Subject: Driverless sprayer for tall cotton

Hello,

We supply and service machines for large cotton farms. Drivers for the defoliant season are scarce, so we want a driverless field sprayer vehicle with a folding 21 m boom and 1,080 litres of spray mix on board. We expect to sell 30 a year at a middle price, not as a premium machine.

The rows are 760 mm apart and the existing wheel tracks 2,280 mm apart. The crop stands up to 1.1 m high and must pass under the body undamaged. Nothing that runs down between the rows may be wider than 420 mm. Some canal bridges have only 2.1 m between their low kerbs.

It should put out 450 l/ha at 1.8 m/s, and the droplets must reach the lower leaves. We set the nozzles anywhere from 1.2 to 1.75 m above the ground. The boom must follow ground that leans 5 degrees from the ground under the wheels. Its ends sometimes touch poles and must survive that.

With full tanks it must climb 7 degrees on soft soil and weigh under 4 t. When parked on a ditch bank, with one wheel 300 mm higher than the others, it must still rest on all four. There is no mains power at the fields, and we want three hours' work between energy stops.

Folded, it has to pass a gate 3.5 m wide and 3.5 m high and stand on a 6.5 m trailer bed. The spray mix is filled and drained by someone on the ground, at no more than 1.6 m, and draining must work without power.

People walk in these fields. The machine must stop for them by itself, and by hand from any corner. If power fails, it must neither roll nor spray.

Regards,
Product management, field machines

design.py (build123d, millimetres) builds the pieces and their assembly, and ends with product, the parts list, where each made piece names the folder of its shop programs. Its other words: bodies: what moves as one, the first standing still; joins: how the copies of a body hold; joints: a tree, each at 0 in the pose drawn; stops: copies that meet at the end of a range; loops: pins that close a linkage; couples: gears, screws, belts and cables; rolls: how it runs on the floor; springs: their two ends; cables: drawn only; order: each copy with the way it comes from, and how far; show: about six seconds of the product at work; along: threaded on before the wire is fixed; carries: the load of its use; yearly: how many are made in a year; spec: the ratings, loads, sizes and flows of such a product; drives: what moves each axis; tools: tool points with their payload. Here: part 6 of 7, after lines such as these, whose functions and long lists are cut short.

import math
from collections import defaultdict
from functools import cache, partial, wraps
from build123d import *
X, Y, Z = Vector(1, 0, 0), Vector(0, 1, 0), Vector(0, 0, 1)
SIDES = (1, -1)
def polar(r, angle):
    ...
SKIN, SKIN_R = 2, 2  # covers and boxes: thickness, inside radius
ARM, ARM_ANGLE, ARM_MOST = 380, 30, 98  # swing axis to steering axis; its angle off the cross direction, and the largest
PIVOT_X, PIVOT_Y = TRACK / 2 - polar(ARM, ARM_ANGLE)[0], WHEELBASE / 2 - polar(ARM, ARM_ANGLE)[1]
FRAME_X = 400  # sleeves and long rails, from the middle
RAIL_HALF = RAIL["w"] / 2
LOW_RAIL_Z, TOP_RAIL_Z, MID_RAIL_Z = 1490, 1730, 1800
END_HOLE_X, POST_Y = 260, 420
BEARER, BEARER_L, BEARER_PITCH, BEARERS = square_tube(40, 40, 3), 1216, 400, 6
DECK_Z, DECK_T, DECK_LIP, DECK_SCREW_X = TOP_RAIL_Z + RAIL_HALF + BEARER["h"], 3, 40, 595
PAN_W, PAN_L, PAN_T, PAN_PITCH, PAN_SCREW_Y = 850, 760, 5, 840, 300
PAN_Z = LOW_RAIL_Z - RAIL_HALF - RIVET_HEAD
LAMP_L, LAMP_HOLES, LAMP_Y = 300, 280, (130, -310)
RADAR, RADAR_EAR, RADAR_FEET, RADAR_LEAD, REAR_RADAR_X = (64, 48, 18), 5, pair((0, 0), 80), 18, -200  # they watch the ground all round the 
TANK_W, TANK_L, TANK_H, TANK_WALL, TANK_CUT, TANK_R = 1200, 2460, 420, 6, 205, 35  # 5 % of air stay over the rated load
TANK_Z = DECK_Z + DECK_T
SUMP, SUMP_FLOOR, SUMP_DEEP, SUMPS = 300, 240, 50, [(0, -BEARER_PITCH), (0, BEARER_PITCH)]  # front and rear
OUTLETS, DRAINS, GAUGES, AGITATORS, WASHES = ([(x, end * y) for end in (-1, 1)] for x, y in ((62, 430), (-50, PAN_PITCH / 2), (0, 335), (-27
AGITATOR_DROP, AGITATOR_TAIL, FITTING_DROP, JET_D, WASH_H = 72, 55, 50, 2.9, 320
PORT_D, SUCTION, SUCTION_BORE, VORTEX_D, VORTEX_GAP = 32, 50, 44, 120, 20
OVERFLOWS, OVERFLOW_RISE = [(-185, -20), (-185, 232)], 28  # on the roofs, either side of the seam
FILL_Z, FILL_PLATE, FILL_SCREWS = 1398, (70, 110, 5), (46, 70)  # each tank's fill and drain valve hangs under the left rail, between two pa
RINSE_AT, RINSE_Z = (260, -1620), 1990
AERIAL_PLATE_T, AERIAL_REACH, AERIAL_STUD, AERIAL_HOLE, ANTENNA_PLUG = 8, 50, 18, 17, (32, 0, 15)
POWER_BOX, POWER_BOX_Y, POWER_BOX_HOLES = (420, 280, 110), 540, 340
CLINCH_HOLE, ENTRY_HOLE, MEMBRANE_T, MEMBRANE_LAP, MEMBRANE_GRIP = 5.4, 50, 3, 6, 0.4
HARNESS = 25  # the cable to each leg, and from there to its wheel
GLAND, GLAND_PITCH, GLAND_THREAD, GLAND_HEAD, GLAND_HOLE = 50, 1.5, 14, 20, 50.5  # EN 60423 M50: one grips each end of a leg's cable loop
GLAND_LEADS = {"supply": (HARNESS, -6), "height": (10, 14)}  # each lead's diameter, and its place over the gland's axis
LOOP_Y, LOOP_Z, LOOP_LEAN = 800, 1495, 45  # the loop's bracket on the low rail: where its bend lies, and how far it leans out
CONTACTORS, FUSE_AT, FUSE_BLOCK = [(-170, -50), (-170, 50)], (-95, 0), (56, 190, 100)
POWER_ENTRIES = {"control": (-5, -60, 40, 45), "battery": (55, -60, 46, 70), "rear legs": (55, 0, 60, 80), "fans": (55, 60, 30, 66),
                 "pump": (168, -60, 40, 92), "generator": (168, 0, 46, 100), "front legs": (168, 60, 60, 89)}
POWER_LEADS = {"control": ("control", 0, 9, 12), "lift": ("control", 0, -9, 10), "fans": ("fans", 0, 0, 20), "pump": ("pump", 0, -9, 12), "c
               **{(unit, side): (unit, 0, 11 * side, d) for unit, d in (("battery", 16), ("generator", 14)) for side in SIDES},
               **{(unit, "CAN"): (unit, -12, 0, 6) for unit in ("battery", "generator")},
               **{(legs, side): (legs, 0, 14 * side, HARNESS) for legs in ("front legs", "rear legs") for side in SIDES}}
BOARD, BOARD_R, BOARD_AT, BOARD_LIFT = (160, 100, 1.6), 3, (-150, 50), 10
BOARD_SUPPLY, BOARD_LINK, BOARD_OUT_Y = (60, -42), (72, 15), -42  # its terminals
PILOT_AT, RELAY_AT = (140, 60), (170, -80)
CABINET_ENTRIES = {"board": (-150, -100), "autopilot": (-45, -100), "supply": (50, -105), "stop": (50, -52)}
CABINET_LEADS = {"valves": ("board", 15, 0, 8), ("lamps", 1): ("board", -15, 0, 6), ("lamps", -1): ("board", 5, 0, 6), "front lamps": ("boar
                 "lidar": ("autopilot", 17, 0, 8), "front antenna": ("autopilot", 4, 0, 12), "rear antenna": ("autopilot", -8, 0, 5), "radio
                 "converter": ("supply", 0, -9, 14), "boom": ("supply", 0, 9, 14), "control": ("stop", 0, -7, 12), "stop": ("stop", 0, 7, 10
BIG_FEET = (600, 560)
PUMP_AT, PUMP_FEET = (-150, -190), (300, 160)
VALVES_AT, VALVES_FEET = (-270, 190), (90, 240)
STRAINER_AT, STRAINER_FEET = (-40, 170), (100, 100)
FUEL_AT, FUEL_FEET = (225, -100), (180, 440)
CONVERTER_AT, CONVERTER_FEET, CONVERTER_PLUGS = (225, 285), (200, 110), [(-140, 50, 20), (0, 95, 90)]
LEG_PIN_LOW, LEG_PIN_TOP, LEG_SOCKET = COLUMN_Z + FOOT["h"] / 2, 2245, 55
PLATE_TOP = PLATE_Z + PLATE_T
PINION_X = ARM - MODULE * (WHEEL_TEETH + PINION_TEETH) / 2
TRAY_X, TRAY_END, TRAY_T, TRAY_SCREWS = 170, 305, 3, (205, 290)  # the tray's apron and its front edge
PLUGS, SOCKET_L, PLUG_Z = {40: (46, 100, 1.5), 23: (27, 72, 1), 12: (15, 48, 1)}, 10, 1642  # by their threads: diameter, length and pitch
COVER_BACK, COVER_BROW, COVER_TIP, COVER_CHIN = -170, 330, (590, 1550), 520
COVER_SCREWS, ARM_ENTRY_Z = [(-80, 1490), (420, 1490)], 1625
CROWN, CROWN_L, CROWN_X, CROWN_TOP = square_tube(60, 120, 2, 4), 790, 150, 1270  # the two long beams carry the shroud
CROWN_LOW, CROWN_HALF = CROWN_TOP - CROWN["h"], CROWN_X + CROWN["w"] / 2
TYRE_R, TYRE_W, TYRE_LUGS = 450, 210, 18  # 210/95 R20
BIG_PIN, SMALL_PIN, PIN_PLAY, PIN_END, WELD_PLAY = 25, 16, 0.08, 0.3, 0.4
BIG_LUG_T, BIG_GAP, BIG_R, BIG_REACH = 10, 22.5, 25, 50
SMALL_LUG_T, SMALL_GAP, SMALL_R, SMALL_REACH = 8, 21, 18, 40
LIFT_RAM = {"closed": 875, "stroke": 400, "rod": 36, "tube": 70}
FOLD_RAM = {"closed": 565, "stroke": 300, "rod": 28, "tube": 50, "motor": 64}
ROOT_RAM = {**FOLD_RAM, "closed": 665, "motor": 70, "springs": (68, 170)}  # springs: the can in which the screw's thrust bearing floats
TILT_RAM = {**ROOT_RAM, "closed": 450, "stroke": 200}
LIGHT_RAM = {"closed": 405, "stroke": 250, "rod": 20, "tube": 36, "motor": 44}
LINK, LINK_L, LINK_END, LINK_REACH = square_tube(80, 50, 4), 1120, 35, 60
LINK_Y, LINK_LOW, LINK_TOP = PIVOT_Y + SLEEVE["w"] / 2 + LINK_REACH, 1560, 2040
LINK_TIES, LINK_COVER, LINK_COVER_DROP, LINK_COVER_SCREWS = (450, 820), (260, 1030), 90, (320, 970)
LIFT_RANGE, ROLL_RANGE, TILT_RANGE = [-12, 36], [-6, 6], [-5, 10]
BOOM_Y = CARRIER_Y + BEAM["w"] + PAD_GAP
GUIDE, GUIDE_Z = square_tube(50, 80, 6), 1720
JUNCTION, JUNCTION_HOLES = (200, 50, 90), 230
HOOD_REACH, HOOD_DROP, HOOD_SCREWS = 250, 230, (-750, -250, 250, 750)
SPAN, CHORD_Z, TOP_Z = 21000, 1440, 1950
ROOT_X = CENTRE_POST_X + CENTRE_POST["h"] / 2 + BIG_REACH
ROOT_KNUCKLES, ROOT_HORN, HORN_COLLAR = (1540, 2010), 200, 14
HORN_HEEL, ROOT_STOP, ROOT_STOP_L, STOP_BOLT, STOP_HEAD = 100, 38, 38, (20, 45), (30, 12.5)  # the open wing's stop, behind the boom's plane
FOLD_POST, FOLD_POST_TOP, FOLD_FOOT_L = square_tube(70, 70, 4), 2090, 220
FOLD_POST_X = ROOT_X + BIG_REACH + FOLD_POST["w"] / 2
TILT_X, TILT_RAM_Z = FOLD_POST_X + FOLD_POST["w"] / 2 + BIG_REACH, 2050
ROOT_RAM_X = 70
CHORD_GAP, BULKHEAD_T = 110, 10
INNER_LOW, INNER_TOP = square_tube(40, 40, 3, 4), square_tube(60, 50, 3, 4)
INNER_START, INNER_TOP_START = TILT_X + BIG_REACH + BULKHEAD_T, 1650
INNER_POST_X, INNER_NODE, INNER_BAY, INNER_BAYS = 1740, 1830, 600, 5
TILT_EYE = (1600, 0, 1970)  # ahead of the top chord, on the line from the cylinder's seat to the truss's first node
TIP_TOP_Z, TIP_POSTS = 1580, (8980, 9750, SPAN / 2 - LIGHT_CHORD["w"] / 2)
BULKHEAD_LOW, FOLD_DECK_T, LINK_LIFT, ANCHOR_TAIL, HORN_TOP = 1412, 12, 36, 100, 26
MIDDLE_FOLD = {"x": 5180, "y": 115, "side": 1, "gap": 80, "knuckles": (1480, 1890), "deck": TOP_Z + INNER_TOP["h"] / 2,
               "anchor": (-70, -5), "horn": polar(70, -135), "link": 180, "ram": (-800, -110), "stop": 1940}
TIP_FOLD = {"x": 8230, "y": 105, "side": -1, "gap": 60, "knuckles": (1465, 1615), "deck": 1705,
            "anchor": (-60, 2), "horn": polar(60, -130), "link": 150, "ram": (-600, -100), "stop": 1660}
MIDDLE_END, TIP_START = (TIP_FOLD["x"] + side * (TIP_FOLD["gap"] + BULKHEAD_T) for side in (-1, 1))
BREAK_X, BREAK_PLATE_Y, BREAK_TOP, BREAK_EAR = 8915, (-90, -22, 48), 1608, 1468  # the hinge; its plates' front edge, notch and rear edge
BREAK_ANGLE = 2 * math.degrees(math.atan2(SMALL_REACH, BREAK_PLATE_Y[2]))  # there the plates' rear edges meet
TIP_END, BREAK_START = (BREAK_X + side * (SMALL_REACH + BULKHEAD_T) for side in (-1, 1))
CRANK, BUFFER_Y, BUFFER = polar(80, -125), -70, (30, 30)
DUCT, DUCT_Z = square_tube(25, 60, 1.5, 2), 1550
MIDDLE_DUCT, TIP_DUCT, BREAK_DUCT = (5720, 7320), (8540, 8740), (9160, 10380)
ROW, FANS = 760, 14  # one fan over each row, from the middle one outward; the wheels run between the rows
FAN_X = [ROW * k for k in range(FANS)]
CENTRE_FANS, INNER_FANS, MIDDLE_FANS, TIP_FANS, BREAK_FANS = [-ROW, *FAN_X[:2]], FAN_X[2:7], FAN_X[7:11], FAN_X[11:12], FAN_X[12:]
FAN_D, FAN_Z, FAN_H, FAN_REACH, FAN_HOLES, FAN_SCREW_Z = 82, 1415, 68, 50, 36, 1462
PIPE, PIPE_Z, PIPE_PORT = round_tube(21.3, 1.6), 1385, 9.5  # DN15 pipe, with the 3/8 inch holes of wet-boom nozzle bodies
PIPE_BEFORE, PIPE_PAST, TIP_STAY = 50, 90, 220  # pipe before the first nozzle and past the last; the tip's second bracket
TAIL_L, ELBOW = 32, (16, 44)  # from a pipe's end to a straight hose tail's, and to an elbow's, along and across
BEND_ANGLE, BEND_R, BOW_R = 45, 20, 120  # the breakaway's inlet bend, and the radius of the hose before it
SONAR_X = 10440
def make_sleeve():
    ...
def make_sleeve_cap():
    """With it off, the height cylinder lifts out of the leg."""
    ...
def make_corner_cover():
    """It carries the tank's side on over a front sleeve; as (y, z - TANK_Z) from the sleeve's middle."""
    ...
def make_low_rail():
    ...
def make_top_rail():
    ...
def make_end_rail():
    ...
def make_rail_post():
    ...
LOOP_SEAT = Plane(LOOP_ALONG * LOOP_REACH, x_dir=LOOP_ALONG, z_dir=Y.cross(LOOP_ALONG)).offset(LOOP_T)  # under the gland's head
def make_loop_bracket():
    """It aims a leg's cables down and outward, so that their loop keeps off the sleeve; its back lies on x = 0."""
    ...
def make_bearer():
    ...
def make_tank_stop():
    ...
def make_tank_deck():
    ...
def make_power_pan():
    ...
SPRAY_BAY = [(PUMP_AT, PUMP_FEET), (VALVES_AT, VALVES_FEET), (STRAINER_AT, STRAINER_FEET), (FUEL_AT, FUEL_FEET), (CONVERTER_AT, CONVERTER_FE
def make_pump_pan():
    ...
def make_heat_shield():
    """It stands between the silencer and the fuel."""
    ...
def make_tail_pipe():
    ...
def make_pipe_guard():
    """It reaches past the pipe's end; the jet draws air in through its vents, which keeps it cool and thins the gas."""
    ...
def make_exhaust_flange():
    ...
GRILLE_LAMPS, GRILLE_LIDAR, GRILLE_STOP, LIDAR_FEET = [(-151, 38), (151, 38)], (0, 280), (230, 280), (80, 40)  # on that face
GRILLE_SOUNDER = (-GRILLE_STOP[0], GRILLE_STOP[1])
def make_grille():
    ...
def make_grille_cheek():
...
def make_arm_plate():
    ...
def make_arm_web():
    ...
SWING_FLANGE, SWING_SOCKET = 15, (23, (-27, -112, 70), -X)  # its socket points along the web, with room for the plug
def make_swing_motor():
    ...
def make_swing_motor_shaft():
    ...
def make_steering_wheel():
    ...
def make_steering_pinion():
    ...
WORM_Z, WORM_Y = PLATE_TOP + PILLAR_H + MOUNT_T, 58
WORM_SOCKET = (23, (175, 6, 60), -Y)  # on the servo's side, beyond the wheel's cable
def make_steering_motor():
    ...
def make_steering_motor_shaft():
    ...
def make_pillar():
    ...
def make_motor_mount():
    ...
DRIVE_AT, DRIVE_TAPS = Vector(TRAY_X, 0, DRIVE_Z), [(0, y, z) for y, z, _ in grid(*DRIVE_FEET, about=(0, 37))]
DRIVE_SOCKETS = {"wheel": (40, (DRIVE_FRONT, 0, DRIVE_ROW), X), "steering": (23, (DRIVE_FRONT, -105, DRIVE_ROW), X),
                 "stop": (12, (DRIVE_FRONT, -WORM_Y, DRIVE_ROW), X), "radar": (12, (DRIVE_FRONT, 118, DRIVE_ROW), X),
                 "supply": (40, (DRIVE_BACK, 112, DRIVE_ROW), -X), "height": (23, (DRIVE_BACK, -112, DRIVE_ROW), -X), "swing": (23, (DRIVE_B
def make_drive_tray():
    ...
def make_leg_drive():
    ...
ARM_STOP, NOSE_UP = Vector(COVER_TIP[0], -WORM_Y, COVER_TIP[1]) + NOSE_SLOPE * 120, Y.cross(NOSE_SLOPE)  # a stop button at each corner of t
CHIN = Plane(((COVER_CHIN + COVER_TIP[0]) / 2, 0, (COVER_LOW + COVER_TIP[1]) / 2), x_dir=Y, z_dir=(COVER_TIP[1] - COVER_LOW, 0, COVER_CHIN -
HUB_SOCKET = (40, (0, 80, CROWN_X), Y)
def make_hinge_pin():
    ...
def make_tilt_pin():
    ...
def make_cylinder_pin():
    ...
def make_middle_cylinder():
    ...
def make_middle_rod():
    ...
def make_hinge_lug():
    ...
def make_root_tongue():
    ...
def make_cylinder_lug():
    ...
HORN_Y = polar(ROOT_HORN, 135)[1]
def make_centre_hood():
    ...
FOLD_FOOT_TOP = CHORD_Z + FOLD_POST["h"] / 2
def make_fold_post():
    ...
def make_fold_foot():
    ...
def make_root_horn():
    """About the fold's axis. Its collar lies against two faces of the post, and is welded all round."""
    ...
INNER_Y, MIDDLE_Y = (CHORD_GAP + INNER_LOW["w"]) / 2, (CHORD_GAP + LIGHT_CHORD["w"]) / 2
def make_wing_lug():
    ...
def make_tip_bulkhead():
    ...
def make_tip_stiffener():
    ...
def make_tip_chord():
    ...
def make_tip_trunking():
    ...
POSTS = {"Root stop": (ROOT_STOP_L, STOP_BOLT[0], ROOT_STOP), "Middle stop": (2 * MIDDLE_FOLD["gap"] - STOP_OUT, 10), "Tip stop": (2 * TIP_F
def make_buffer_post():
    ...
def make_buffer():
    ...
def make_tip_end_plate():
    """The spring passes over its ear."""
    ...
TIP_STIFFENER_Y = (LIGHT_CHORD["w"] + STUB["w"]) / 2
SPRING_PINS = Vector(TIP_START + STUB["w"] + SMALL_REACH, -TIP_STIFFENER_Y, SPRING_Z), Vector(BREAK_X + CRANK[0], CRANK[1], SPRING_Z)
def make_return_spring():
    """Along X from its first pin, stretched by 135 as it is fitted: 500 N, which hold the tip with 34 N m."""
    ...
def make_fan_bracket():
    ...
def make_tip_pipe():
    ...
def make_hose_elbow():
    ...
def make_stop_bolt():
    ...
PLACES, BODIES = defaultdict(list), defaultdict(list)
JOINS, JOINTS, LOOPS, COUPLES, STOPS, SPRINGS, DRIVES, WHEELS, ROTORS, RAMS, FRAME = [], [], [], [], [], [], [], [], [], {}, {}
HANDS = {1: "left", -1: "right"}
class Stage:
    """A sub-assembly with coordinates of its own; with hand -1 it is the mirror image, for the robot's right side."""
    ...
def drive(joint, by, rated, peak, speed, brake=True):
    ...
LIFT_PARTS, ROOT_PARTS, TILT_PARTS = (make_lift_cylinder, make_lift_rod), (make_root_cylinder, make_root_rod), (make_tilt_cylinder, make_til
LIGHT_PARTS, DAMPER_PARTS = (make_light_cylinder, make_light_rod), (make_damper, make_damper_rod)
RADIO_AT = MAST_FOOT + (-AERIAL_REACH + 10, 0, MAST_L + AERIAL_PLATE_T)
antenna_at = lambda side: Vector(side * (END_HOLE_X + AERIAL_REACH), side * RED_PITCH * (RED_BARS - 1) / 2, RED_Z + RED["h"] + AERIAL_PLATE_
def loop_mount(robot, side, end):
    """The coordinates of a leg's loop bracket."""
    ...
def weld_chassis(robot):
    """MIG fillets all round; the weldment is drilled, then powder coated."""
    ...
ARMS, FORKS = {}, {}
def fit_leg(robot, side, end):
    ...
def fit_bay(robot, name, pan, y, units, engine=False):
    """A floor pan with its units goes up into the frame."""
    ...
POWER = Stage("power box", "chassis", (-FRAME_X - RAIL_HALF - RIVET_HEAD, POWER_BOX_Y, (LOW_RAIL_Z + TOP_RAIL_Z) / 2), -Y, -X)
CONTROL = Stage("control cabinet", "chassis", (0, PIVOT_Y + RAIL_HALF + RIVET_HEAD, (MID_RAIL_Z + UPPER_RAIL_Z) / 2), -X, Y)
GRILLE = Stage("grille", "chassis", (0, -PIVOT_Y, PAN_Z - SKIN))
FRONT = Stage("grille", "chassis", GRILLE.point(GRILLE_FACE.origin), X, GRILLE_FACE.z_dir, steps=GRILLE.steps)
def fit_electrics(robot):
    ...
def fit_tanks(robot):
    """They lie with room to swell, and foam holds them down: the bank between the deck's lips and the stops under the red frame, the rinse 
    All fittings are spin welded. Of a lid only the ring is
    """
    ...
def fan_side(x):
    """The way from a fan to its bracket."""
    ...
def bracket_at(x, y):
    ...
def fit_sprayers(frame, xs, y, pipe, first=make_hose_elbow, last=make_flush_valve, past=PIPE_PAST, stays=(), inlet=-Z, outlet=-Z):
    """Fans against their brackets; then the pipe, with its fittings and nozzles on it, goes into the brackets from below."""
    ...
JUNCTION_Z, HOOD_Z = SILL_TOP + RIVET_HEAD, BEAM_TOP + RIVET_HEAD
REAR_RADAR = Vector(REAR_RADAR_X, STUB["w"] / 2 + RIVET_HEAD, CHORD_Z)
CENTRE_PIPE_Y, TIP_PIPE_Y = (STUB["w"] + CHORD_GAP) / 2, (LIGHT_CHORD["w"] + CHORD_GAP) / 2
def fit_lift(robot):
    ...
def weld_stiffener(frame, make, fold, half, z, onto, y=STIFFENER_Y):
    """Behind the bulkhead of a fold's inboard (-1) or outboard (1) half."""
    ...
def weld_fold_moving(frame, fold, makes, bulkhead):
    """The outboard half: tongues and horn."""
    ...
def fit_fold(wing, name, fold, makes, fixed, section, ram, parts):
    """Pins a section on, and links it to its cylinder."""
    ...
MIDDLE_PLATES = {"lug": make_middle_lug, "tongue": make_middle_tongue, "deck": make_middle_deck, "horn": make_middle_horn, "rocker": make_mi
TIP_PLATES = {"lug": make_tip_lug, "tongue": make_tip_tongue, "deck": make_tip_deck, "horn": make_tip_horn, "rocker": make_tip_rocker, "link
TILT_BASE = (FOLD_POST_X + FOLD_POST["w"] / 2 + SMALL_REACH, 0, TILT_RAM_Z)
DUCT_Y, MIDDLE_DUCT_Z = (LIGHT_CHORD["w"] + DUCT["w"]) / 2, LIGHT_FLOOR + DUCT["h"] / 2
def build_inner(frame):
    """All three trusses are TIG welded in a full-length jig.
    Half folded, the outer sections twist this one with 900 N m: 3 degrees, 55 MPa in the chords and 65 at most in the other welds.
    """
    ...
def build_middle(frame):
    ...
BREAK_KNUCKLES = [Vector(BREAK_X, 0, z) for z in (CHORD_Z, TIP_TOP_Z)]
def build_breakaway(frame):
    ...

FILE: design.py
def build_tip(frame, name):
    """The tip, with its breakaway pinned on and sprung."""
    root = frame.put(make_tip_bulkhead, (TIP_START - BULKHEAD_T / 2, 0, CHORD_Z), x=Y, z=X)
    chords = [frame.put(make_tip_chord, (TIP_START, 0, z), X, weld=[root]) for z in (CHORD_Z, TIP_TOP_Z)]
    end = frame.put(make_tip_end_plate, (TIP_END + BULKHEAD_T / 2, 0, CHORD_Z), X, x=Y, z=X, weld=chords)
    stays = [TIP_FANS[0] + TIP_STAY]
    for x in TIP_FANS + stays:
        frame.put(make_fan_bracket, bracket_at(x, TIP_PIPE_Y), Y, x=Y, z=X, weld=chords[:1])
    post = weld_stiffener(frame, make_tip_stiffener, TIP_FOLD, 1, BULKHEAD_LOW, [root, *chords], TIP_STIFFENER_Y)
    weld_fold_moving(frame, TIP_FOLD, TIP_PLATES, root)
    for eye, onto in [(SPRING_PINS[0], post), *[(eye, end) for eye in BREAK_KNUCKLES]]:
        frame.line(frame.lugs(make_wing_lug, eye, X, Z, onto), eye, Z)
    seat = Vector(BREAK_X - SMALL_REACH, BUFFER_Y, CHORD_Z)
    frame.put(make_buffer_post, seat, X, 100, z=X, weld=[end])
    frame.press_bushes()
    buffer = frame.put(make_buffer, seat + X * POSTS["Buffer post"][0], X, 30, z=X)
    frame.put(make_tip_trunking, (TIP_DUCT[0], DUCT_Y, DUCT_Z), Y, 150, glue=[chords[1]])
    fit_sprayers(frame, TIP_FANS, TIP_PIPE_Y, make_tip_pipe, last=make_hose_elbow, past=TIP_STAY + PIPE_PAST, stays=stays, outlet=-Y)

    outer = frame.group(f"{name} end", f"{name} end")
    plate = build_breakaway(outer)
    frame.take(outer, X, 200)
    for eye in BREAK_KNUCKLES:
        frame.pin(make_cylinder_pin, eye, Z, frame.body, Y)
    along = (SPRING_PINS[1] - SPRING_PINS[0]).normalized()
    spring = frame.put(make_return_spring, SPRING_PINS[0], -Y, 100, along)  # a puller holds it stretched while its pins go in
    for eye, body in zip(SPRING_PINS, (frame.body, outer.body)):
        frame.pin(make_cylinder_pin, eye, Z, body)
    frame.joint(name, frame.body, outer.body, BREAK_KNUCKLES[0], Z, [0, BREAK_ANGLE])
    STOPS.extend([{"joint": name, "at": 0, "between": [plate, buffer]}, {"joint": name, "at": BREAK_ANGLE, "between": [plate, end]}])
    SPRINGS.append({"copy": spring, "from": [frame.body, list(frame.point(SPRING_PINS[0]))], "to": [outer.body, list(frame.point(SPRING_PINS[1]))]})
    return frame


WINGS = {}


def fit_wing(robot, hand):
    side = HANDS[hand]
    wing = WINGS[hand] = Stage(f"{side} wing", "centre frame", (0, BOOM_Y, 0), hand=hand, steps=robot.steps)
    mast, inner, middle, tip = (f"{side} {part}" for part in ("fold post", "inner wing", "middle wing", "wing tip"))
    frame = wing.group(mast, mast)
    foot = frame.put(make_fold_foot, (FOLD_POST_X, -FOLD_FOOT_L / 2, CHORD_Z), x=Y)
    post = frame.put(make_fold_post, (FOLD_POST_X, 0, FOLD_FOOT_TOP), x=Z, z=Y, weld=[foot])
    horns = [frame.put(make_root_horn, (ROOT_X, 0, GUIDE_Z + way * (SMALL_GAP + SMALL_LUG_T) / 2), travel=450, weld=[post]) for way in (-1, 1)]
    for z in ROOT_KNUCKLES:
        frame.tongue(make_root_tongue, (ROOT_X, 0, z), -X, -Z, post)
    frame.lugs(make_cylinder_lug, TILT_BASE, X, Y, post)
    for way in SIDES:
        frame.lugs(make_hinge_lug, (TILT_X, way * INNER_Y, CHORD_Z), X, Y, foot, BIG_GAP, BIG_LUG_T)
    frame.press_bushes()
    # The cylinder draws the open wing against this bolt with 6 kN. So the root is rigid both ways, until 2,500 N m break the wing away forward.
    stop = wing.group(f"{side} root stop bolt")
    bolt = stop.put(make_stop_bolt, (ROOT_X - HORN_Y, HORN_HEEL - STOP_HEAD[1], GUIDE_Z), z=Y)
    stop.nuts("Thin nut", STOP_BOLT[0], [(ROOT_X - HORN_Y, GUIDE["w"] / 2 + ROOT_STOP_L + STOP_BOLT[0] / 2, GUIDE_Z)], -Y, STOP_BOLT[1])
    wing.take(stop, Y, 30)
    STOPS.append({"joint": f"{side} root fold", "at": 0, "between": [horns[0], bolt]})
    wing.take(frame, X, 250)
    for z in ROOT_KNUCKLES:  # heads up, so that their weight keeps them in
        wing.pin(make_hinge_pin, (ROOT_X, 0, z), Z, "centre frame", Y)
    wing.joint(f"{side} root fold", "centre frame", mast, (ROOT_X, 0, CHORD_Z), -Z, [0, 90], after={"boom lift": LIFT_RANGE[1], f"{side} tilt": TILT_RANGE[1], f"{side} tip fold": 180, f"{side} middle fold": 180})
    base, eye = (ROOT_RAM_X, HORN_Y, GUIDE_Z), (ROOT_X - HORN_Y, HORN_Y, GUIDE_Z)
    drive(f"{side} root fold", wing.ram(f"{side} root cylinder", ROOT_RAM, ROOT_PARTS, base, eye, Z, "centre frame", mast, Y), 2800, 3500, 3)  # 20 kN x 0.14 m; the hardest stop asks 2,400 N m
    wing.pin(make_cylinder_pin, base, Z, "centre frame")
    wing.pin(make_cylinder_pin, eye, Z, mast)

    wing.take(build_inner(wing.group(inner, inner)), X, 250)
    for way in SIDES:
        wing.pin(make_hinge_pin, (TILT_X, way * INNER_Y, CHORD_Z), Y * way, mast)
    wing.joint(f"{side} tilt", mast, inner, (TILT_X, 0, CHORD_Z), -Y, TILT_RANGE)
    drive(f"{side} tilt", wing.ram(f"{side} tilt cylinder", TILT_RAM, TILT_PARTS, TILT_BASE, TILT_EYE, Y, mast, inner, Z + X * 0.2, 300), 9600, 12000, 1.1)  # 16 kN x 0.6 m
    wing.pin(make_cylinder_pin, TILT_BASE, Y, mast)
    wing.pin(make_tilt_pin, TILT_EYE, Y, inner)

    plates = {**MIDDLE_PLATES, "after": {"after": {f"{side} tip fold": 180}}}
    cylinder = fit_fold(wing, f"{side} middle fold", MIDDLE_FOLD, plates, inner, build_middle(wing.group(middle, middle)), FOLD_RAM, (make_middle_cylinder, make_middle_rod))
    drive(f"{side} middle fold", cylinder, 370, 420, 10)  # 7 kN x 0.053 m
    cylinder = fit_fold(wing, f"{side} tip fold", TIP_FOLD, TIP_PLATES, middle, build_tip(wing.group(tip, tip), f"{side} breakaway"), LIGHT_RAM, LIGHT_PARTS)
    drive(f"{side} tip fold", cylinder, 172, 193, 10)  # 4 kN x 0.043 m


ROBOT = Stage("robot", "chassis")
weld_chassis(ROBOT)
for side_, end_ in [(side, end) for end in (-1, 1) for side in SIDES]:
    fit_leg(ROBOT, side_, end_)
fit_bay(ROBOT, "generator bay", make_power_pan, -PAN_PITCH, [(make_generator, ((0, 0), BIG_FEET))], engine=True)
fit_bay(ROBOT, "pump bay", make_pump_pan, 0, zip((make_pump, make_valve_block, make_strainer, make_fuel_tank, make_converter), SPRAY_BAY))
fit_bay(ROBOT, "battery bay", make_power_pan, PAN_PITCH, [(make_battery, ((0, 0), BIG_FEET))])
fit_electrics(ROBOT)
fit_tanks(ROBOT)
fit_lift(ROBOT)
for side_ in SIDES:
    fit_wing(ROBOT, side_)
ROBOT.put(make_centre_hood, (0, BOOM_Y, HOOD_Z), body="centre frame")
ROBOT.screws(6, 20, [(x, BOOM_Y, HOOD_Z + SKIN) for x in HOOD_SCREWS], kind="Button screw", body="centre frame")


# Ties hold them to rails and chords, and beside each grommet; each hose has a worm-drive clip on its tail. Neither is drawn
CABLES = []
RUBBER, ORANGE, YELLOW = "black rubber", "#d9a066 plastic", "#d5df9a plastic"
HOSE = 26  # 19 mm bore


def on(stage, *corners, body=None):
    """Corners of a way that are fast to one body; a fourth number is the radius of that bend."""
    return [(body or stage.body, stage.point(tuple(corner)[:3]), tuple(corner)[3:]) for corner in corners]


def cable(d, corners, finish=RUBBER):
    """A cable through these corners, each rounded by four diameters where there is room."""
    points = [point for _, point, _ in corners]
    ways, lengths = zip(*[((b - a).normalized(), (b - a).length) for a, b in zip(points, points[1:])])
    cuts = [0, *[max(d, (r[0] if r else 4 * d) * math.tan(math.radians(a.get_angle(b)) / 2)) for (*_, r), a, b in zip(corners[1:], ways, ways[1:])], 0]
    room = [min(1, length / max(a + b, 1e-9)) for length, a, b in zip(lengths, cuts, cuts[1:])]
    through = [(corners[0][0], points[0], ways[0])]
    for k in range(1, len(corners)):
        cut = cuts[k] * min(room[k - 1:k + 1])
        for point, way in ((points[k] - ways[k - 1] * cut, ways[k - 1]), *[(points[k] + way * cut, way) for way in ways[k:k + 1]]):
            if (point - through[-1][1]).length > 1:
                through.append((corners[k][0], point, way))
    CABLES.append({"d": d, "finish": finish, "through": [[body, list(point), list(way)] for body, point, way in through]})


SIDE_LANE, OUTER_LANE, GAP_LANE, DECK_LANE = FRAME_X - 15, FRAME_X + 70, TANK_L / 2 + 31, DECK_Z - BEARER["h"] - 30
# The loop that lets a leg swing and reach down; each lead's corners: so far out of the arm's gland, under its belly, and so far before and behind the rail's gland
LOOP_R, LOOP_CORNERS = 120, {"supply": (120, (530, 1040, 1280), 100, 130), "height": (140, (550, 1020, 1290), 110, 60)}
in_bay = lambda at, spot: Vector(*at, PAN_Z) + Vector(spot)
chassis = lambda *corners: on(ROBOT, *corners)

def from_power_box(lead):
    """From the fuse block out through the membrane. Returns the lead's diameter, that way, and the y and z at which it leaves."""
    entry, beside, shift, d = POWER_LEADS[lead]
    u, v, _, level = POWER_ENTRIES[entry]
    u, v = u + beside, v + shift
    mouth = POWER.point((u, v, 0))
    return d, on(POWER, (FUSE_AT[0] + FUSE_BLOCK[0] / 2, v, level), (u, v, level, min(4 * d, level - SKIN - MEMBRANE_T))), mouth.Y, mouth.Z


def from_cabinet(lead, socket=0):
    """From a terminal out through the membrane to the gap behind the tank. Returns the lead's diameter, that way, and its x."""
    entry, beside, shift, d = CABINET_LEADS[lead]
    u, v = CABINET_ENTRIES[entry][0] + beside, CABINET_ENTRIES[entry][1] + shift
    if entry == "board":
        inside = [(u, BOARD_AT[1] + BOARD_OUT_Y, SKIN + BOARD_LIFT + BOARD[2]), (u, BOARD_AT[1] + BOARD_OUT_Y, 50), (u, v, 50)]
    elif entry == "autopilot":
        plug = Vector(*PILOT_AT, SKIN) + Vector(PILOT_SOCKETS[socket])
        inside = [plug, (u, plug.Y, plug.Z), (u, v + 60, 75), (u, v, 75)]
    else:
        inside = [(RELAY_AT[0] - 50, v, 54), (u, v, 54, 48)]
    way = on(CONTROL, *inside, (u, v, GAP_LANE - CONTROL.plane.origin.Y))
    return d, way, way[-1][1].X


def wire_power():
    for core, lane in ((1, 0), (-1, 0), ("CAN", 14)):
        d, way, y, z = from_power_box(("battery", core))
        cable(d, way + chassis((-285, y, z)), RUBBER if lane else ORANGE)
        d, way, y, z = from_power_box(("generator", core))
        cable(d, way + chassis((lane - SIDE_LANE, y, z), (lane - SIDE_LANE, lane / 2 - 320, z), (lane - 230, lane / 2 - 440, z), (lane - 230, 290 - PAN_PITCH, z)), RUBBER if lane else ORANGE)
    back = FUSE_AT[0] - FUSE_BLOCK[0] / 2
    u, v = -POWER_BOX_HOLES / 2, POWER_FEET[0][1]  # bonding lead, to a screw that sits in the frame
    cable(6, on(POWER, (FUSE_AT[0], FUSE_BLOCK[1] / 2, 32), (FUSE_AT[0], v, 32), (u, v, 32), (u, v, SKIN + 6)), YELLOW)
    for u, v in CONTACTORS:
        for side in SIDES:
            cable(16, on(POWER, (back, v + side * CONTACTOR_STUD, 70), (u + 4, v + side * CONTACTOR_STUD, 70)), ORANGE)
        cable(5, on(POWER, (back, v, 30), (u + 28, v, 30)))
    d, way, y, z = from_power_box("pump")
    motor = in_bay(PUMP_AT, (-195, -20, 0))
    cable(d, way + chassis((-SIDE_LANE, y, z), (-SIDE_LANE, motor.Y, z), (motor.X, motor.Y, z)), ORANGE)
    d, way, y, z = from_power_box("converter")
    feed, out = (in_bay(CONVERTER_AT, spot) for spot in CONVERTER_PLUGS)
    cable(d, way + chassis((-160, y, z), feed - X * 110, feed), ORANGE)
    d, way, x = from_cabinet("converter")
    level = DECK_LANE - 20
    cable(d, way + chassis((x, GAP_LANE, level), (x, 900, level), (out.X, 640, level), (out.X, out.Y + 70, level), out + Y * 70, out))
    d, way, y, z = from_power_box("control")
    _, back, x = from_cabinet("control")
    cable(d, way + chassis((-SIDE_LANE, y, z), (-SIDE_LANE, 1215, z), (x - 30, 1215, z), (x - 30, GAP_LANE, DECK_Z)) + back[::-1])
    d, way, y, z = from_power_box("lift")
    case = RAMS["lift cylinder"][1].from_local_coords((170, 0, -LIFT_RAM["tube"] / 2))
    cable(d, way + chassis((-SIDE_LANE, y, z), (-SIDE_LANE, 1200, z), (-150, 1200, z), (-150, 1360, 1570)) + on(ROBOT, case - X * 110, case, body="lift cylinder case"))


def gland(socket, unit):
    """Where the cable leaves the plug on a unit's socket."""
    d, at, way = socket
    return Vector(unit) + at + way * (PLUGS[d][1] - SOCKET_L)


def wire_leg(side, end):
    arm, fork = ARMS[side, end], FORKS[side, end]
    plug, bend = {name: gland(socket, DRIVE_AT) for name, socket in DRIVE_SOCKETS.items()}, 3 * HARNESS
    swing = gland(SWING_SOCKET, (0, 0, PLATE_TOP))
    cable(12, on(arm, plug["swing"], (swing.X - 45, swing.Y, plug["swing"].Z), swing - X * 45, swing))
    button = ARM_STOP - NOSE_UP * 47
    cable(6, on(arm, plug["stop"], (ARM - 20, button.Y, PLUG_Z), (ARM - 20, button.Y, button.Z - 40), button - NOSE_UP * 44, button))
    behind, lane = CHIN.origin - CHIN.z_dir * 60, plug["radar"].Y
    cable(6, on(arm, plug["radar"], (COVER_BROW, lane, PLUG_Z), (behind.X, lane, behind.Z), behind, CHIN.origin))
    motor, lane = gland(WORM_SOCKET, (PINION_X, 0, WORM_Z)), plug["steering"].Y
    cable(10, on(arm, plug["steering"], (TRAY_END, lane, PLUG_Z), (motor.X, lane, motor.Z), motor))
    drop, hub = CROWN_LOW - 80, TYRE_R + gland(HUB_SOCKET, (0, 0, 0)).Y
    cable(HARNESS, on(arm, plug["wheel"], (ARM, 0, PLUG_Z, 90)) + on(fork, (0, 0, drop, bend), (CROWN_X, 0, drop, bend), (CROWN_X, 0, hub)))

    mount = loop_mount(ROBOT, side, end)

    def out_of_arm(name):
        """Round the swing motor, and in a free loop from the arm's gland to the rail's.

        Only the two glands hold the loop, and no tie may go on it. Both leads are finely stranded PUR robot cable, made to bend and twist.
        """
        start, (d, over), (back, (x, y, low), before, behind) = plug[name], GLAND_LEADS[name], LOOP_CORNERS[name]
        entry, on_axis = ARM_ENTRY_Z + over, lambda out: LOOP_SEAT.from_local_coords((over, 0, out))
        return (on(arm, start, (-50, start.Y, start.Z, bend), (-115, 0, entry, bend), (COVER_BACK - GLAND_HEAD - back, 0, entry, LOOP_R))
                + chassis((side * x, end * y, low, LOOP_R)) + on(mount, (*on_axis(GLAND_HEAD + before), LOOP_R), (*on_axis(-behind), 3 * d)))

    d, way, y, z = from_power_box(("rear legs" if end > 0 else "front legs", side))
    lane, across = POWER.plane.origin.X + bend - SKIN, -368
    if end > 0:
        run = [(OUTER_LANE if side > 0 else lane, y, z, bend)]
    else:
        run = [(lane, y, z, bend), *([(lane, across, z, bend), (OUTER_LANE, across, z, bend)] if side > 0 else [(lane, -180, z), (-OUTER_LANE, -320, z)]), (side * OUTER_LANE, -POST_Y - 100, z)]
    cable(d, way + chassis(*run) + out_of_arm("supply")[::-1])
    lead, riser, top = side * FRAME_X, OUTER_LANE + 20, LEG_PIN_TOP + LEG_SOCKET + 45
    cable(GLAND_LEADS["height"][0], out_of_arm("height")
          + chassis((side * riser, end * LOOP_Y, DECK_LANE - 10), (side * riser, end * 1210, DECK_LANE - 10),
                    (side * riser, end * 1210, top), (lead, end * PIVOT_Y, top), (lead, end * PIVOT_Y, LEG_PIN_TOP + LEG_SOCKET)))


def wire_cabinet():
    board, relay = SKIN + BOARD_LIFT + BOARD[2], Vector(*RELAY_AT, SKIN)
    socket = Vector(*PILOT_AT, SKIN) + Vector(PILOT_SOCKETS[4])
    u, v = BOARD_AT[0] + BOARD_LINK[0], BOARD_AT[1] + BOARD_LINK[1]
    cable(6, on(CONTROL, socket, socket - X * 30, (-40, v, 55), (u, v, 55), (u, v, board)))
    u, v = BOARD_AT[0] + BOARD_SUPPLY[0], BOARD_AT[1] + BOARD_SUPPLY[1]
    cable(8, on(CONTROL, relay + (-50, 0, 72), (u, relay.Y, 74), (u, v, 74), (u, v, board)))
    socket, terminal = Vector(*PILOT_AT, SKIN) + Vector(PILOT_SUPPLY), relay + (50, 0, PILOT_SUPPLY[2])
    cable(6, on(CONTROL, socket, socket + X * 30, (socket.X + 30, terminal.Y, terminal.Z), terminal))
    plug, socket = in_bay(STRAINER_AT, STRAINER_PLUG), in_bay(VALVES_AT, (35, -12, 170))
    cable(6, chassis(plug, plug - X * 25, socket + X * 25, socket))
    for (x, y), at in zip(GAUGES, (-80, 22)):
        socket = in_bay(VALVES_AT, (35, at, 170))
        cable(6, chassis((x, y, TANK_Z - SUMP_DEEP - FITTING_DROP), (x, y, 1668), (-170, y * 0.7, 1668), (-170, socket.Y + y / 6, 1668), (-170, socket.Y, socket.Z), socket))
    d, way, x = from_cabinet("valves")
    valves = in_bay(VALVES_AT, (35, 56, 150))
    cable(d, way + chassis((x, GAP_LANE, DECK_LANE), (x, 640, DECK_LANE), (-140, 640, DECK_LANE), (-140, valves.Y, DECK_LANE), valves + X * 60, valves))
    over = DECK_Z - BEARER["h"] / 2  # between the top rails and the deck
    for side in SIDES:
        d, way, x = from_cabinet(("lamps", side))
        lane, top, y, level = side * (FRAME_X + RAIL_HALF + 14), LOW_RAIL_Z + 20, LAMP_Y[0] + 100, DECK_LANE + 20
        cable(d, way + chassis((x, GAP_LANE, level), (x, 680, level), (side * 350, 680, level), (side * 350, y + 100, level), (side * 350, y, over), (lane, y, over), (lane, y, top)))
        cable(6, chassis((lane, LAMP_Y[0] - 100, top), (lane, LAMP_Y[0] - 100, top + 30), (lane, LAMP_Y[1] + 100, top + 30), (lane, LAMP_Y[1] + 100, top)))
    d, way, x = from_cabinet("radars")
    lane, top = FRAME_X + RAIL_HALF + 6, TOP_RAIL_Z + RADAR[1] / 2
    cable(d, way + chassis((x + 50, GAP_LANE, TANK_Z + 60), (x + 50, GAP_LANE, over), (x + 50, 1150, over), (lane, 1150, over), (lane, 1080, top - 8), (lane, RADAR[0] / 2, top - 8)))
    cable(d, chassis((lane, 0, top), (lane, 0, over), (-lane, 0, over), (-lane, 0, top)))


def onto_tank(lead, socket, riser):
    """From the cabinet up onto the tank. Returns the lead's diameter, that way, and the height at which it lies there."""
    d, way, x = from_cabinet(lead, socket)
    top = TANK_Z + TANK_H + d / 2 + 1
    return d, way + chassis((x, GAP_LANE, TANK_Z + 220), (riser, GAP_LANE, TANK_Z + 310), (riser, GAP_LANE, top + 15), (riser, 1150, top + 5)), top


def wire_front():
    first, second = (Vector(at) for at in GRILLE_LAMPS)
    along = lambda lane, top: chassis((lane, 1000, top), (lane, -1000, top))
    for lead, riser, plug in (("lidar", -290, (*GRILLE_LIDAR, -16)), ("stop", -302, (*GRILLE_STOP, -47)), ("front lamps", -314, first - X * 3.3)):
        d, way, top = onto_tank(lead, 0, riser)
        plug, tail = FRONT.point(plug), FRONT.point(Vector(plug) - Z * 28)
        level = {"lidar": tail.Z, "stop": tail.Z - 25, "front lamps": 1600}[lead]
        low = [(riser, -GAP_LANE, level), (tail.X, -GAP_LANE, level), *[(tail.X, tail.Y, level)] * (lead == "front lamps")]
        cable(d, way + along(riser - 100, top) + chassis((riser, -1150, top + 5), (riser, -GAP_LANE, top + 15), *low, tail, plug))
    cable(6, on(FRONT, first + X * 3.3, first + (3.3, 0, -22), second - Z * 22, second))
    for side, (x, y) in zip(SIDES, (GRILLE_STOP, GRILLE_SOUNDER)):
        cable(6, on(FRONT, (x - side * 9.5, y, -30), (x / 2, y, -30), (x / 4, y, -10), (side * 8, y, -10)))
    rear, front = (antenna_at(side) + (side * ANTENNA_PLUG[0], *ANTENNA_PLUG[1:]) for side in SIDES)
    d, way, top = onto_tank("front antenna", 1, -331)
    cable(d, way + chassis((-520, 1000, top), (-520, front.Y, top), front - X * 70, front), ORANGE)
    d, way, top = onto_tank("rear antenna", 2, 298)
    cable(d, way + chassis((rear.X + 40, rear.Y + 120, top), rear + X * 40, rear))
    d, way, top = onto_tank("radio", 3, 288)
    cable(d, way + along(288, top) + chassis((288, -1200, top + 10), (288, -1355, top + 10), (RADIO_AT.X, -1355, top + 10), (RADIO_AT.X, RADIO_AT.Y, top + 150), RADIO_AT - Z * AERIAL_STUD))


def plumb():
    """Tanks, strainer, pump, valves, agitators and wash; drains and overflow; then rinse water and fuel."""
    strainer, tails, suction = partial(in_bay, STRAINER_AT), TANK_Z - SUMP_DEEP - FITTING_DROP, SUCTION + 10
    for at, inlet in zip(OUTLETS, map(strainer, STRAINER_INLETS)):
        cable(suction, chassis((*at, tails), (*at, inlet.Z, 3 * suction), inlet))
    cable(suction, chassis(strainer(STRAINER_OUT), in_bay(PUMP_AT, PUMP_IN)))
    cable(33, chassis(in_bay(PUMP_AT, PUMP_OUT), in_bay(VALVES_AT, VALVE_INLET)))
    for d, ports, spots in ((33, VALVE_BYPASS, AGITATORS), (HOSE, VALVE_WASH, WASHES)):
        for port, (x, y) in zip(ports, spots):
            cable(d, chassis(in_bay(VALVES_AT, port), (x, y - math.copysign(AGITATOR_TAIL, y), TANK_Z - AGITATOR_DROP)))
    for x, y in DRAINS:
        cable(46, chassis((x, y, tails), (x, y, FILL_Z, 140), (FRAME_X + FILL_PLATE[2] / 2 - FILL_TAIL, y, FILL_Z)))
    front, rear = (Vector(x + AGITATOR_TAIL, y, TANK_Z + TANK_H + OVERFLOW_RISE) for x, y in OVERFLOWS)
    cable(40, chassis(front, front + X * 140, rear + X * 140, rear))
    inlet, x, lane = strainer(STRAINER_RINSE), -50, -150
    cable(22, chassis((*RINSE_AT, RINSE_Z - FITTING_DROP), (*RINSE_AT, 1850), (x, -1580, 1870), (x, -1520, 2350), (x, -GAP_LANE, 2350), (x, -GAP_LANE, DECK_LANE + 10), (x, -1080, DECK_LANE + 10),
                      (lane, -850, DECK_LANE), (lane, -300, DECK_LANE), (inlet.X, -150, DECK_LANE), inlet - Y * 75, inlet), YELLOW)
    tap, engine = in_bay(FUEL_AT, FUEL_OUT), in_bay((0, -PAN_PITCH), FUEL_IN)
    cable(14, chassis(tap, tap - Y * 85, (engine.X, tap.Y - 85, engine.Z), engine))


def along_links(start, x):
    """From the bay between the rear rails and over the lower links' ties; it sags before each, and the lift takes that up."""
    over, (first, second) = LINK_LOW + RAIL_HALF + HOSE / 2 + 5, LINK_TIES
    sags = [(170, LINK_LOW - 90), (first - 120, over), (first + 85, over), ((first + second) / 2, LINK_LOW - 60), (second - 85, over), (second + 45, over)]
    return chassis(start + Y * 250, (x, 1000, start.Z), (x, PIVOT_Y + 100, start.Z)) + on(ROBOT, *[(x, LINK_Y + y, z) for y, z in sags], body="lower links")


def motor_plugs(name):
    """The back of a cylinder's gearbox, the end of its motor, and the way from one to the other."""
    ram, frame = RAMS[name]
    back = frame.from_local_coords((2 * SMALL_PIN, ram["motor"], 0))
    return back, back + frame.x_dir * 3.4 * ram["motor"], frame.x_dir


JUNCTION_TOP, FAN_LANE, FAN_PLUG, FEED_SAG = JUNCTION_Z + JUNCTION[2], 1525, FAN_REACH - 7, 480


def elbow_tail(fans, y, way=-Z):
    return Vector(fans[0] - PIPE_BEFORE - ELBOW[0], y, PIPE_Z) + way * ELBOW[1]


def drape(start, x):
    """Up the rear right sleeve, and in a free loop to the head of the centre frame, whose front it runs down.

    It is tied only beside the upper links' two pivots, which keep their distance as the boom lifts.
    """
    top = LINK_TOP + 60
    return (chassis(start, (x, start[1], start[2]), (x, PIVOT_Y - 30, top), (x, LINK_Y, top)) + on(ROBOT, (x, LINK_Y + LINK_L / 2, top - FEED_SAG, FEED_SAG), body="upper links")
            + on(WINGS[1], (x, -190, top), (x, -70, top)))


def feed_boom():
    centre, power, bus = WINGS[1], -548, -525
    d, way, y, z = from_power_box("fans")
    cable(d, way + chassis((-360, y, z)) + drape((-360, 1120, z), power) + on(centre, (power, -70, 1610), (power, 100, 1610), (-250, 100, 1640), (-50, 0, 1660), (-50, 0, JUNCTION_TOP)))
    d, way, x = from_cabinet("boom")
    cable(d, way + chassis((x + 20, GAP_LANE, 1800), (x + 20, 1170, 1692)) + drape((-380, 1170, 1692), bus) + on(centre, (bus, -70, 1570), (bus, 60, 1570), (-250, 60, 1600), (-120, 45, 1625), (20, 0, 1640), (20, 0, JUNCTION_TOP)))
    _, front, along = motor_plugs("roll trim")
    cable(8, on(centre, (70, 0, JUNCTION_TOP), (70, 0, 1620), (0, 55, 1650), (0, 55, 1800), (front.X - 80, 55, front.Z - 60)) + on(centre, front + along * 60 + Y * 55, front + along * 60, front, body="roll trim case"))
    cable(10, on(centre, (FAN_PLUG, JUNCTION[1] / 2, FAN_LANE), (FAN_PLUG, CENTRE_PIPE_Y + 20, FAN_LANE), (FAN_PLUG, CENTRE_PIPE_Y + 20, FAN_SCREW_Z + 12)))
    radar_top = REAR_RADAR + (0, RADAR[2] / 2, RADAR[1] / 2)
    cable(6, on(centre, (-JUNCTION[0] / 2, 15, FAN_LANE - 25), (-150, 15, FAN_LANE - 25), (radar_top.X, radar_top.Y, FAN_LANE - 25), radar_top))
    start, tail = in_bay(VALVES_AT, VALVE_OUTLETS[2]), elbow_tail(CENTRE_FANS, CENTRE_PIPE_Y, -Y)
    cable(HOSE, chassis(start) + along_links(start, -215) + on(centre, (-300, -260, 1650), (-580, -260, 1650), (-650, -330, PIPE_Z), (tail.X, -300, PIPE_Z), tail))


def wire_wing(hand):
    wing, side = WINGS[hand], HANDS[hand]
    inner, middle, tip, end = (partial(on, wing, body=f"{side} {part}") for part in ("inner wing", "middle wing", "wing tip", "breakaway end"))
    hinge, outer = MIDDLE_FOLD["x"], TIP_FOLD["x"]
    first, second = (in_bay(VALVES_AT, VALVE_OUTLETS[2 + hand * k]) for k in (1, 2))
    cable(HOSE, chassis(first) + along_links(first, hand * 245) + on(wing, (340, -290, 1660), (640, -250, 1660), (720, -130, 1330), (ROOT_X - 20, 0, 1310))
          + inner((TILT_X - 70, 0, PIPE_Z), (INNER_FANS[0] - PIPE_BEFORE - TAIL_L, 0, PIPE_Z)))
    behind, tail = INNER_Y + INNER_LOW["w"] / 2 + HOSE / 2 + 1, elbow_tail(MIDDLE_FANS, 0)
    cable(HOSE, chassis(second) + along_links(second, hand * 275) + on(wing, (370, -320, 1660), (680, -280, 1660), (770, -150, 1280), (ROOT_X, 0, 1250))
          + inner((TILT_X + 150, behind, 1330), (TILT_X + 400, behind, CHORD_Z), (hinge - 320, behind + 8, CHORD_Z), (hinge - 200, 30, 1060, 170))
          + middle((tail.X, 0, 1060, 130), tail))
    tail = elbow_tail(TIP_FANS, TIP_PIPE_Y)
    cable(HOSE, middle((MIDDLE_FANS[-1] + PIPE_PAST + TAIL_L, 0, PIPE_Z), (outer - 230, 0, PIPE_Z), (outer - 140, -40, 1130)) + tip((tail.X, tail.Y, 1130), tail))
    # This hose lies in a level bow round the breakaway's pin, so that the swing only curls it further.
    slant = Vector(polar(1, 180 + BEND_ANGLE))
    start = Vector(TIP_FANS[0] + TIP_STAY + PIPE_PAST + ELBOW[0], TIP_PIPE_Y - ELBOW[1], PIPE_Z)
    finish = elbow_tail(BREAK_FANS, TIP_PIPE_Y, slant)
    ahead = start - Y * BOW_R
    turn = finish + slant * (ahead.Y - finish.Y) / slant.Y
    cable(HOSE, tip(start, (*ahead, BOW_R)) + end((*turn, BOW_R), finish))

    def foot(k, way):
        """Up from the plug on fan k's foot."""
        x = FAN_X[k]
        lay, y = (partial(on, wing), CENTRE_PIPE_Y) if x < ROOT_X else (inner, 0) if x < hinge else (middle, 0) if x < outer else (tip if x < BREAK_X else end, TIP_PIPE_Y)
        return lay(*[(x + fan_side(x).X * FAN_PLUG, y + way * 20, z) for z in (FAN_SCREW_Z + 12, FAN_LANE)])

    box = JUNCTION[0] / 2
    cable(10, on(wing, (box, 12, FAN_LANE), (ROW - 200, 12, FAN_LANE)) + foot(1, 1)[::-1])
    cable(10, on(wing, (box, -12, FAN_LANE), (560, -12, FAN_LANE), (700, -70, 1490), (850, -80, 1650)) + inner((TILT_X + 10, -90, FAN_LANE), (TILT_X + 300, -90, 1490)) + foot(2, -1)[::-1])
    loops = {INNER_FANS[-1]: inner((hinge - 500, -110, 1490), (hinge - 215, -135, FAN_LANE), (hinge - 150, -135, 1110, 160)) + middle((hinge + 170, -135, 1110, 160), (hinge + 320, -120, 1570)),
             MIDDLE_FANS[-1]: middle((outer - 420, 25, FAN_LANE), (outer - 215, -130, FAN_LANE), (outer - 120, -130, 1200, 110)) + tip((outer + 100, -130, 1200, 110), (outer + 270, 40, 1330), (outer + 270, 40, FAN_LANE)),
             TIP_FANS[-1]: tip((BREAK_X - 150, 100, FAN_LANE), (BREAK_X - 80, 105, 1360)) + end((BREAK_X + 70, 130, 1360), (BREAK_X + 130, 130, FAN_LANE))}
    for k in range(2, FANS - 1):
        cable(10, foot(k, (-1) ** k) + loops.get(FAN_X[k], []) + foot(k + 1, (-1) ** k)[::-1])

    def into(name):
        back, _, along = motor_plugs(f"{side} {name} cylinder")
        return on(wing, back - along * 41, back, body=f"{side} {name} cylinder case")

    def out_of(name):
        _, front, along = motor_plugs(f"{side} {name} cylinder")
        return on(wing, front, front + along * 70, body=f"{side} {name} cylinder case")

    back = motor_plugs(f"{side} root cylinder")[0]
    cable(12, on(wing, (60, JUNCTION[1] / 2, FAN_LANE), (60, back.Y, FAN_LANE), (60, back.Y, back.Z)) + into("root")[1:])
    back = motor_plugs(f"{side} tilt cylinder")[0]
    cable(12, out_of("root") + on(wing, (640, 170, 1960), (ROOT_X - 20, 130, 1800)) + on(wing, (back.X - 41, 95, back.Z), body=f"{side} fold post") + into("tilt"))
    back, behind = motor_plugs(f"{side} middle fold cylinder")[0], INNER_TOP["w"] / 2 + 8
    cable(12, out_of("tilt") + inner((INNER_TOP_START - 220, 75, TOP_Z - 190), (INNER_TOP_START - 70, behind + 10, TOP_Z), (INNER_NODE + 120, behind + 10, TOP_Z), (INNER_NODE + 250, behind, TOP_Z), (back.X - 450, behind, TOP_Z), (back.X - 350, behind, back.Z), (back.X - 220, back.Y, back.Z)) + into("middle fold")[1:])
    back = motor_plugs(f"{side} tip fold cylinder")[0]
    cable(14, out_of("middle fold") + inner((hinge - 380, -120, 1900), (hinge - 250, -120, 1540), (hinge - 165, -120, 1095, 170))
          + middle((hinge + 185, -120, 1095, 170), (hinge + 335, -100, 1560), (MIDDLE_DUCT[0] - 80, MIDDLE_Y, MIDDLE_DUCT_Z),
                   (MIDDLE_DUCT[1] + 80, MIDDLE_Y, MIDDLE_DUCT_Z), (back.X - 200, back.Y, back.Z)) + into("tip fold")[1:])
    cable(8, out_of("tip fold") + middle((outer - 230, 110, 1620), (outer - 200, 110, 1380), (outer - 120, -110, 1185, 110))
          + tip((outer + 110, -110, 1185, 110), (outer + 245, DUCT_Y, 1330), (outer + 245, DUCT_Y, DUCT_Z), (TIP_DUCT[1] + 50, DUCT_Y, DUCT_Z), (BREAK_X - 100, 35, 1420), (BREAK_X - 70, -20, 1350))
          + end((BREAK_X + 110, -20, 1350), (BREAK_X + 140, DUCT_Y, 1415), (BREAK_X + 160, DUCT_Y, DUCT_Z), (SONAR_X - 30, DUCT_Y, DUCT_Z), (SONAR_X, TIP_PIPE_Y, DUCT_Z), (SONAR_X, TIP_PIPE_Y, FAN_SCREW_Z + 24)))


wire_power()
wire_cabinet()
wire_front()
plumb()
feed_boom()
for side_ in SIDES:
    wire_wing(side_)
    for end_ in SIDES:
        wire_leg(side_, end_)

if __name__ == "__main__":
    assembly = Compound(children=[
        *[place * make_sleeve() for place in PLACES["Sleeve"]],  # Sleeve
        *[place * make_sleeve_cap() for place in PLACES["Sleeve cap"]],  # Sleeve cap
        *[place * make_corner_cover() for place in PLACES["Corner cover"]],  # Corner cover
        *[place * make_low_rail() for place in PLACES["Low rail"]],  # Low rail
        *[place * make_top_rail() for place in PLACES["Top rail"]],  # Top rail
        *[place * make_end_rail() for place in PLACES["End rail"]],  # End rail
        *[place * make_rail_post() for place in PLACES["Rail post"]],  # Rail post
        *[place * make_loop_bracket() for place in PLACES["Loop bracket"]],  # Loop bracket
        *[place * make_bearer() for place in PLACES["Bearer"]],  # Bearer
        *[place * make_tank_stop() for place in PLACES["Tank stop"]],  # Tank stop
        *[place * make_tank_deck() for place in PLACES["Tank deck"]],  # Tank deck
        *[place * make_power_pan() for place in PLACES["Power pan"]],  # Power pan
        *[place * make_pump_pan() for place in PLACES["Pump pan"]],  # Pump pan
        *[place * make_heat_shield() for place in PLACES["Heat shield"]],  # Heat shield
        *[place * make_tail_pipe() for place in PLACES["Tail pipe"]],  # Tail pipe
        *[place * make_pipe_guard() for place in PLACES["Pipe guard"]],  # Pipe guard
        *[place * make_exhaust_flange() for place in PLACES["Exhaust flange"]],  # Exhaust flange
        *[place * make_grille() for place in PLACES["Grille"]],  # Grille
        *[place * make_grille_cheek() for place in PLACES["Grille cheek"]],  # Grille cheek
        *[place * make_front_tank() for place in PLACES["Front tank"]],  # Front tank
        *[place * make_rear_tank() for place in PLACES["Rear tank"]],  # Rear tank
        *[place * make_rinse_tank() for place in PLACES["Rinse tank"]],  # Rinse tank
        *[place * make_tank_lid() for place in PLACES["Tank lid"]],  # Tank lid
        *[place * make_rinse_lid() for place in PLACES["Rinse lid"]],  # Rinse lid
        *[place * make_tank_fitting() for place in PLACES["Tank fitting"]],  # Tank fitting
        *[place * make_vortex_plate() for place in PLACES["Vortex plate"]],  # Vortex plate

        *[place * make_drain_fitting() for place in PLACES["Drain fitting"]],  # Drain fitting
        *[place * make_overflow_elbow() for place in PLACES["Overflow elbow"]],  # Overflow elbow
        *[place * make_wash_lance() for place in PLACES["Wash lance"]],  # Wash lance
        *[place * make_valve_hanger() for place in PLACES["Valve hanger"]],  # Valve hanger
        *[place * make_fill_valve() for place in PLACES["Fill valve"]],  # Fill valve
        *[place * make_rinse_fitting() for place in PLACES["Rinse fitting"]],  # Rinse fitting
        *[place * make_agitator() for place in PLACES["Agitator"]],  # Agitator
        *[place * make_level_sensor() for place in PLACES["Level sensor"]],  # Level sensor
        *[place * make_tank_cushion() for place in PLACES["Tank cushion"]],  # Tank cushion
        *[place * make_red_rail() for place in PLACES["Red rail"]],  # Red rail
        *[place * make_red_bar() for place in PLACES["Red bar"]],  # Red bar
        *[place * make_shelf_bar() for place in PLACES["Shelf bar"]],  # Shelf bar
        *[place * make_shelf() for place in PLACES["Shelf"]],  # Shelf
        *[place * make_strap() for place in PLACES["Strap"]],  # Strap
        *[place * make_stalk() for place in PLACES["Stalk"]],  # Stalk
        *[place * make_wing_rest() for place in PLACES["Wing rest"]],  # Wing rest
        *[place * make_mast() for place in PLACES["Mast"]],  # Mast
        *[place * make_aerial_plate() for place in PLACES["Aerial plate"]],  # Aerial plate
        *[place * make_power_box() for place in PLACES["Power box"]],  # Power box
        *[place * make_power_wall() for place in PLACES["Power wall"]],  # Power wall
        *[place * make_power_membrane() for place in PLACES["Power membrane"]],  # Power membrane
        *[place * make_power_lid() for place in PLACES["Power lid"]],  # Power lid
        *[place * make_power_gasket() for place in PLACES["Power gasket"]],  # Power gasket
        *[place * make_cabinet() for place in PLACES["Cabinet"]],  # Cabinet
        *[place * make_cabinet_wall() for place in PLACES["Cabinet wall"]],  # Cabinet wall
        *[place * make_cabinet_membrane() for place in PLACES["Cabinet membrane"]],  # Cabinet membrane
        *[place * make_cabinet_lid() for place in PLACES["Cabinet lid"]],  # Cabinet lid
        *[place * make_cabinet_gasket() for place in PLACES["Cabinet gasket"]],  # Cabinet gasket
        *[place * make_spray_board() for place in PLACES["Spray board"]],  # Spray board
        *[place * make_generator() for place in PLACES["Generator"]],  # Generator
        *[place * make_battery() for place in PLACES["Battery"]],  # Battery
        *[place * make_pump() for place in PLACES["Pump"]],  # Pump
        *[place * make_valve_block() for place in PLACES["Valve block"]],  # Valve block
        *[place * make_strainer() for place in PLACES["Strainer"]],  # Strainer
        *[place * make_fuel_tank() for place in PLACES["Fuel tank"]],  # Fuel tank
        *[place * make_converter() for place in PLACES["Converter"]],  # Converter
        *[place * make_contactor() for place in PLACES["Contactor"]],  # Contactor
        *[place * make_fuse_block() for place in PLACES["Fuse block"]],  # Fuse block
        *[place * make_autopilot() for place in PLACES["Autopilot"]],  # Autopilot
        *[place * make_safety_relay() for place in PLACES["Safety relay"]],  # Safety relay
        *[place * make_stop_button() for place in PLACES["Stop button"]],  # Stop button
        *[place * make_button_ring() for place in PLACES["Button ring"]],  # Button ring
        *[place * make_lidar() for place in PLACES["Lidar"]],  # Lidar
        *[place * make_corner_radar() for place in PLACES["Corner radar"]],  # Corner radar
        *[place * make_side_radar() for place in PLACES["Side radar"]],  # Side radar
        *[place * make_sounder() for place in PLACES["Sounder"]],  # Sounder
        *[place * make_lamp() for place in PLACES["Lamp"]],  # Lamp
        *[place * make_satellite_antenna() for place in PLACES["Satellite antenna"]],  # Satellite antenna
        *[place * make_radio_aerial() for place in PLACES["Radio aerial"]],  # Radio aerial
        *[place * make_cable_gland() for place in PLACES["Cable gland"]],  # Cable gland
        *[place * make_gland_nut() for place in PLACES["Gland nut"]],  # Gland nut
        *[place * make_small_grommet() for place in PLACES["Small grommet"]],  # Small grommet
        *[place * make_motor_seal() for place in PLACES["Motor seal"]],  # Motor seal
        *[place * make_rubber_washer() for place in PLACES["Rubber washer"]],  # Rubber washer
        *[place * make_grease_nipple() for place in PLACES["Grease nipple"]],  # Grease nipple
        *[place * make_small_rivet_nut() for place in PLACES["Small rivet nut"]],  # Small rivet nut
        *[place * make_short_rivet_nut() for place in PLACES["Short rivet nut"]],  # Short rivet nut
        *[place * make_big_rivet_nut() for place in PLACES["Big rivet nut"]],  # Big rivet nut
        *[place * make_clinch_nut() for place in PLACES["Clinch nut"]],  # Clinch nut
        *[place * make_standoff() for place in PLACES["Standoff"]],  # Standoff
        *[place * make_column() for place in PLACES["Column"]],  # Column
        *[place * make_foot() for place in PLACES["Foot"]],  # Foot
        *[place * make_foot_cheek() for place in PLACES["Foot cheek"]],  # Foot cheek
        *[place * make_foot_sole() for place in PLACES["Foot sole"]],  # Foot sole
        *[place * make_foot_strap() for place in PLACES["Foot strap"]],  # Foot strap
        *[place * make_foot_end() for place in PLACES["Foot end"]],  # Foot end
        *[place * make_foot_gusset() for place in PLACES["Foot gusset"]],  # Foot gusset
        *[place * make_swing_seat() for place in PLACES["Swing seat"]],  # Swing seat
        *[place * make_swing_socket() for place in PLACES["Swing socket"]],  # Swing socket
        *[place * make_leg_pad() for place in PLACES["Leg pad"]],  # Leg pad
        *[place * make_boom_pad() for place in PLACES["Boom pad"]],  # Boom pad
        *[place * make_guide_strip() for place in PLACES["Guide strip"]],  # Guide strip
        *[place * make_sleeve_flange() for place in PLACES["Sleeve flange"]],  # Sleeve flange
        *[place * make_strip_retainer() for place in PLACES["Strip retainer"]],  # Strip retainer
        *[place * make_wiper() for place in PLACES["Wiper"]],  # Wiper
        *[place * make_slewing_outer_ring() for place in PLACES["Slewing outer ring"]],  # Slewing outer ring
        *[place * make_slewing_inner_ring() for place in PLACES["Slewing inner ring"]],  # Slewing inner ring
        *[place * make_swing_outer_ring() for place in PLACES["Swing outer ring"]],  # Swing outer ring
        *[place * make_swing_inner_ring() for place in PLACES["Swing inner ring"]],  # Swing inner ring
        *[place * make_swing_spigot() for place in PLACES["Swing spigot"]],  # Swing spigot
        *[place * make_arm_plate() for place in PLACES["Arm plate"]],  # Arm plate
        *[place * make_arm_web() for place in PLACES["Arm web"]],  # Arm web
        *[place * make_swing_motor() for place in PLACES["Swing motor"]],  # Swing motor
        *[place * make_swing_motor_shaft() for place in PLACES["Swing motor shaft"]],  # Swing motor shaft
        *[place * make_steering_wheel() for place in PLACES["Steering wheel"]],  # Steering wheel
        *[place * make_steering_pinion() for place in PLACES["Steering pinion"]],  # Steering pinion
        *[place * make_steering_motor() for place in PLACES["Steering motor"]],  # Steering motor
        *[place * make_steering_motor_shaft() for place in PLACES["Steering motor shaft"]],  # Steering motor shaft
        *[place * make_pillar() for place in PLACES["Pillar"]],  # Pillar
        *[place * make_motor_mount() for place in PLACES["Motor mount"]],  # Motor mount
        *[place * make_drive_tray() for place in PLACES["Drive tray"]],  # Drive tray
        *[place * make_leg_drive() for place in PLACES["Leg drive"]],  # Leg drive
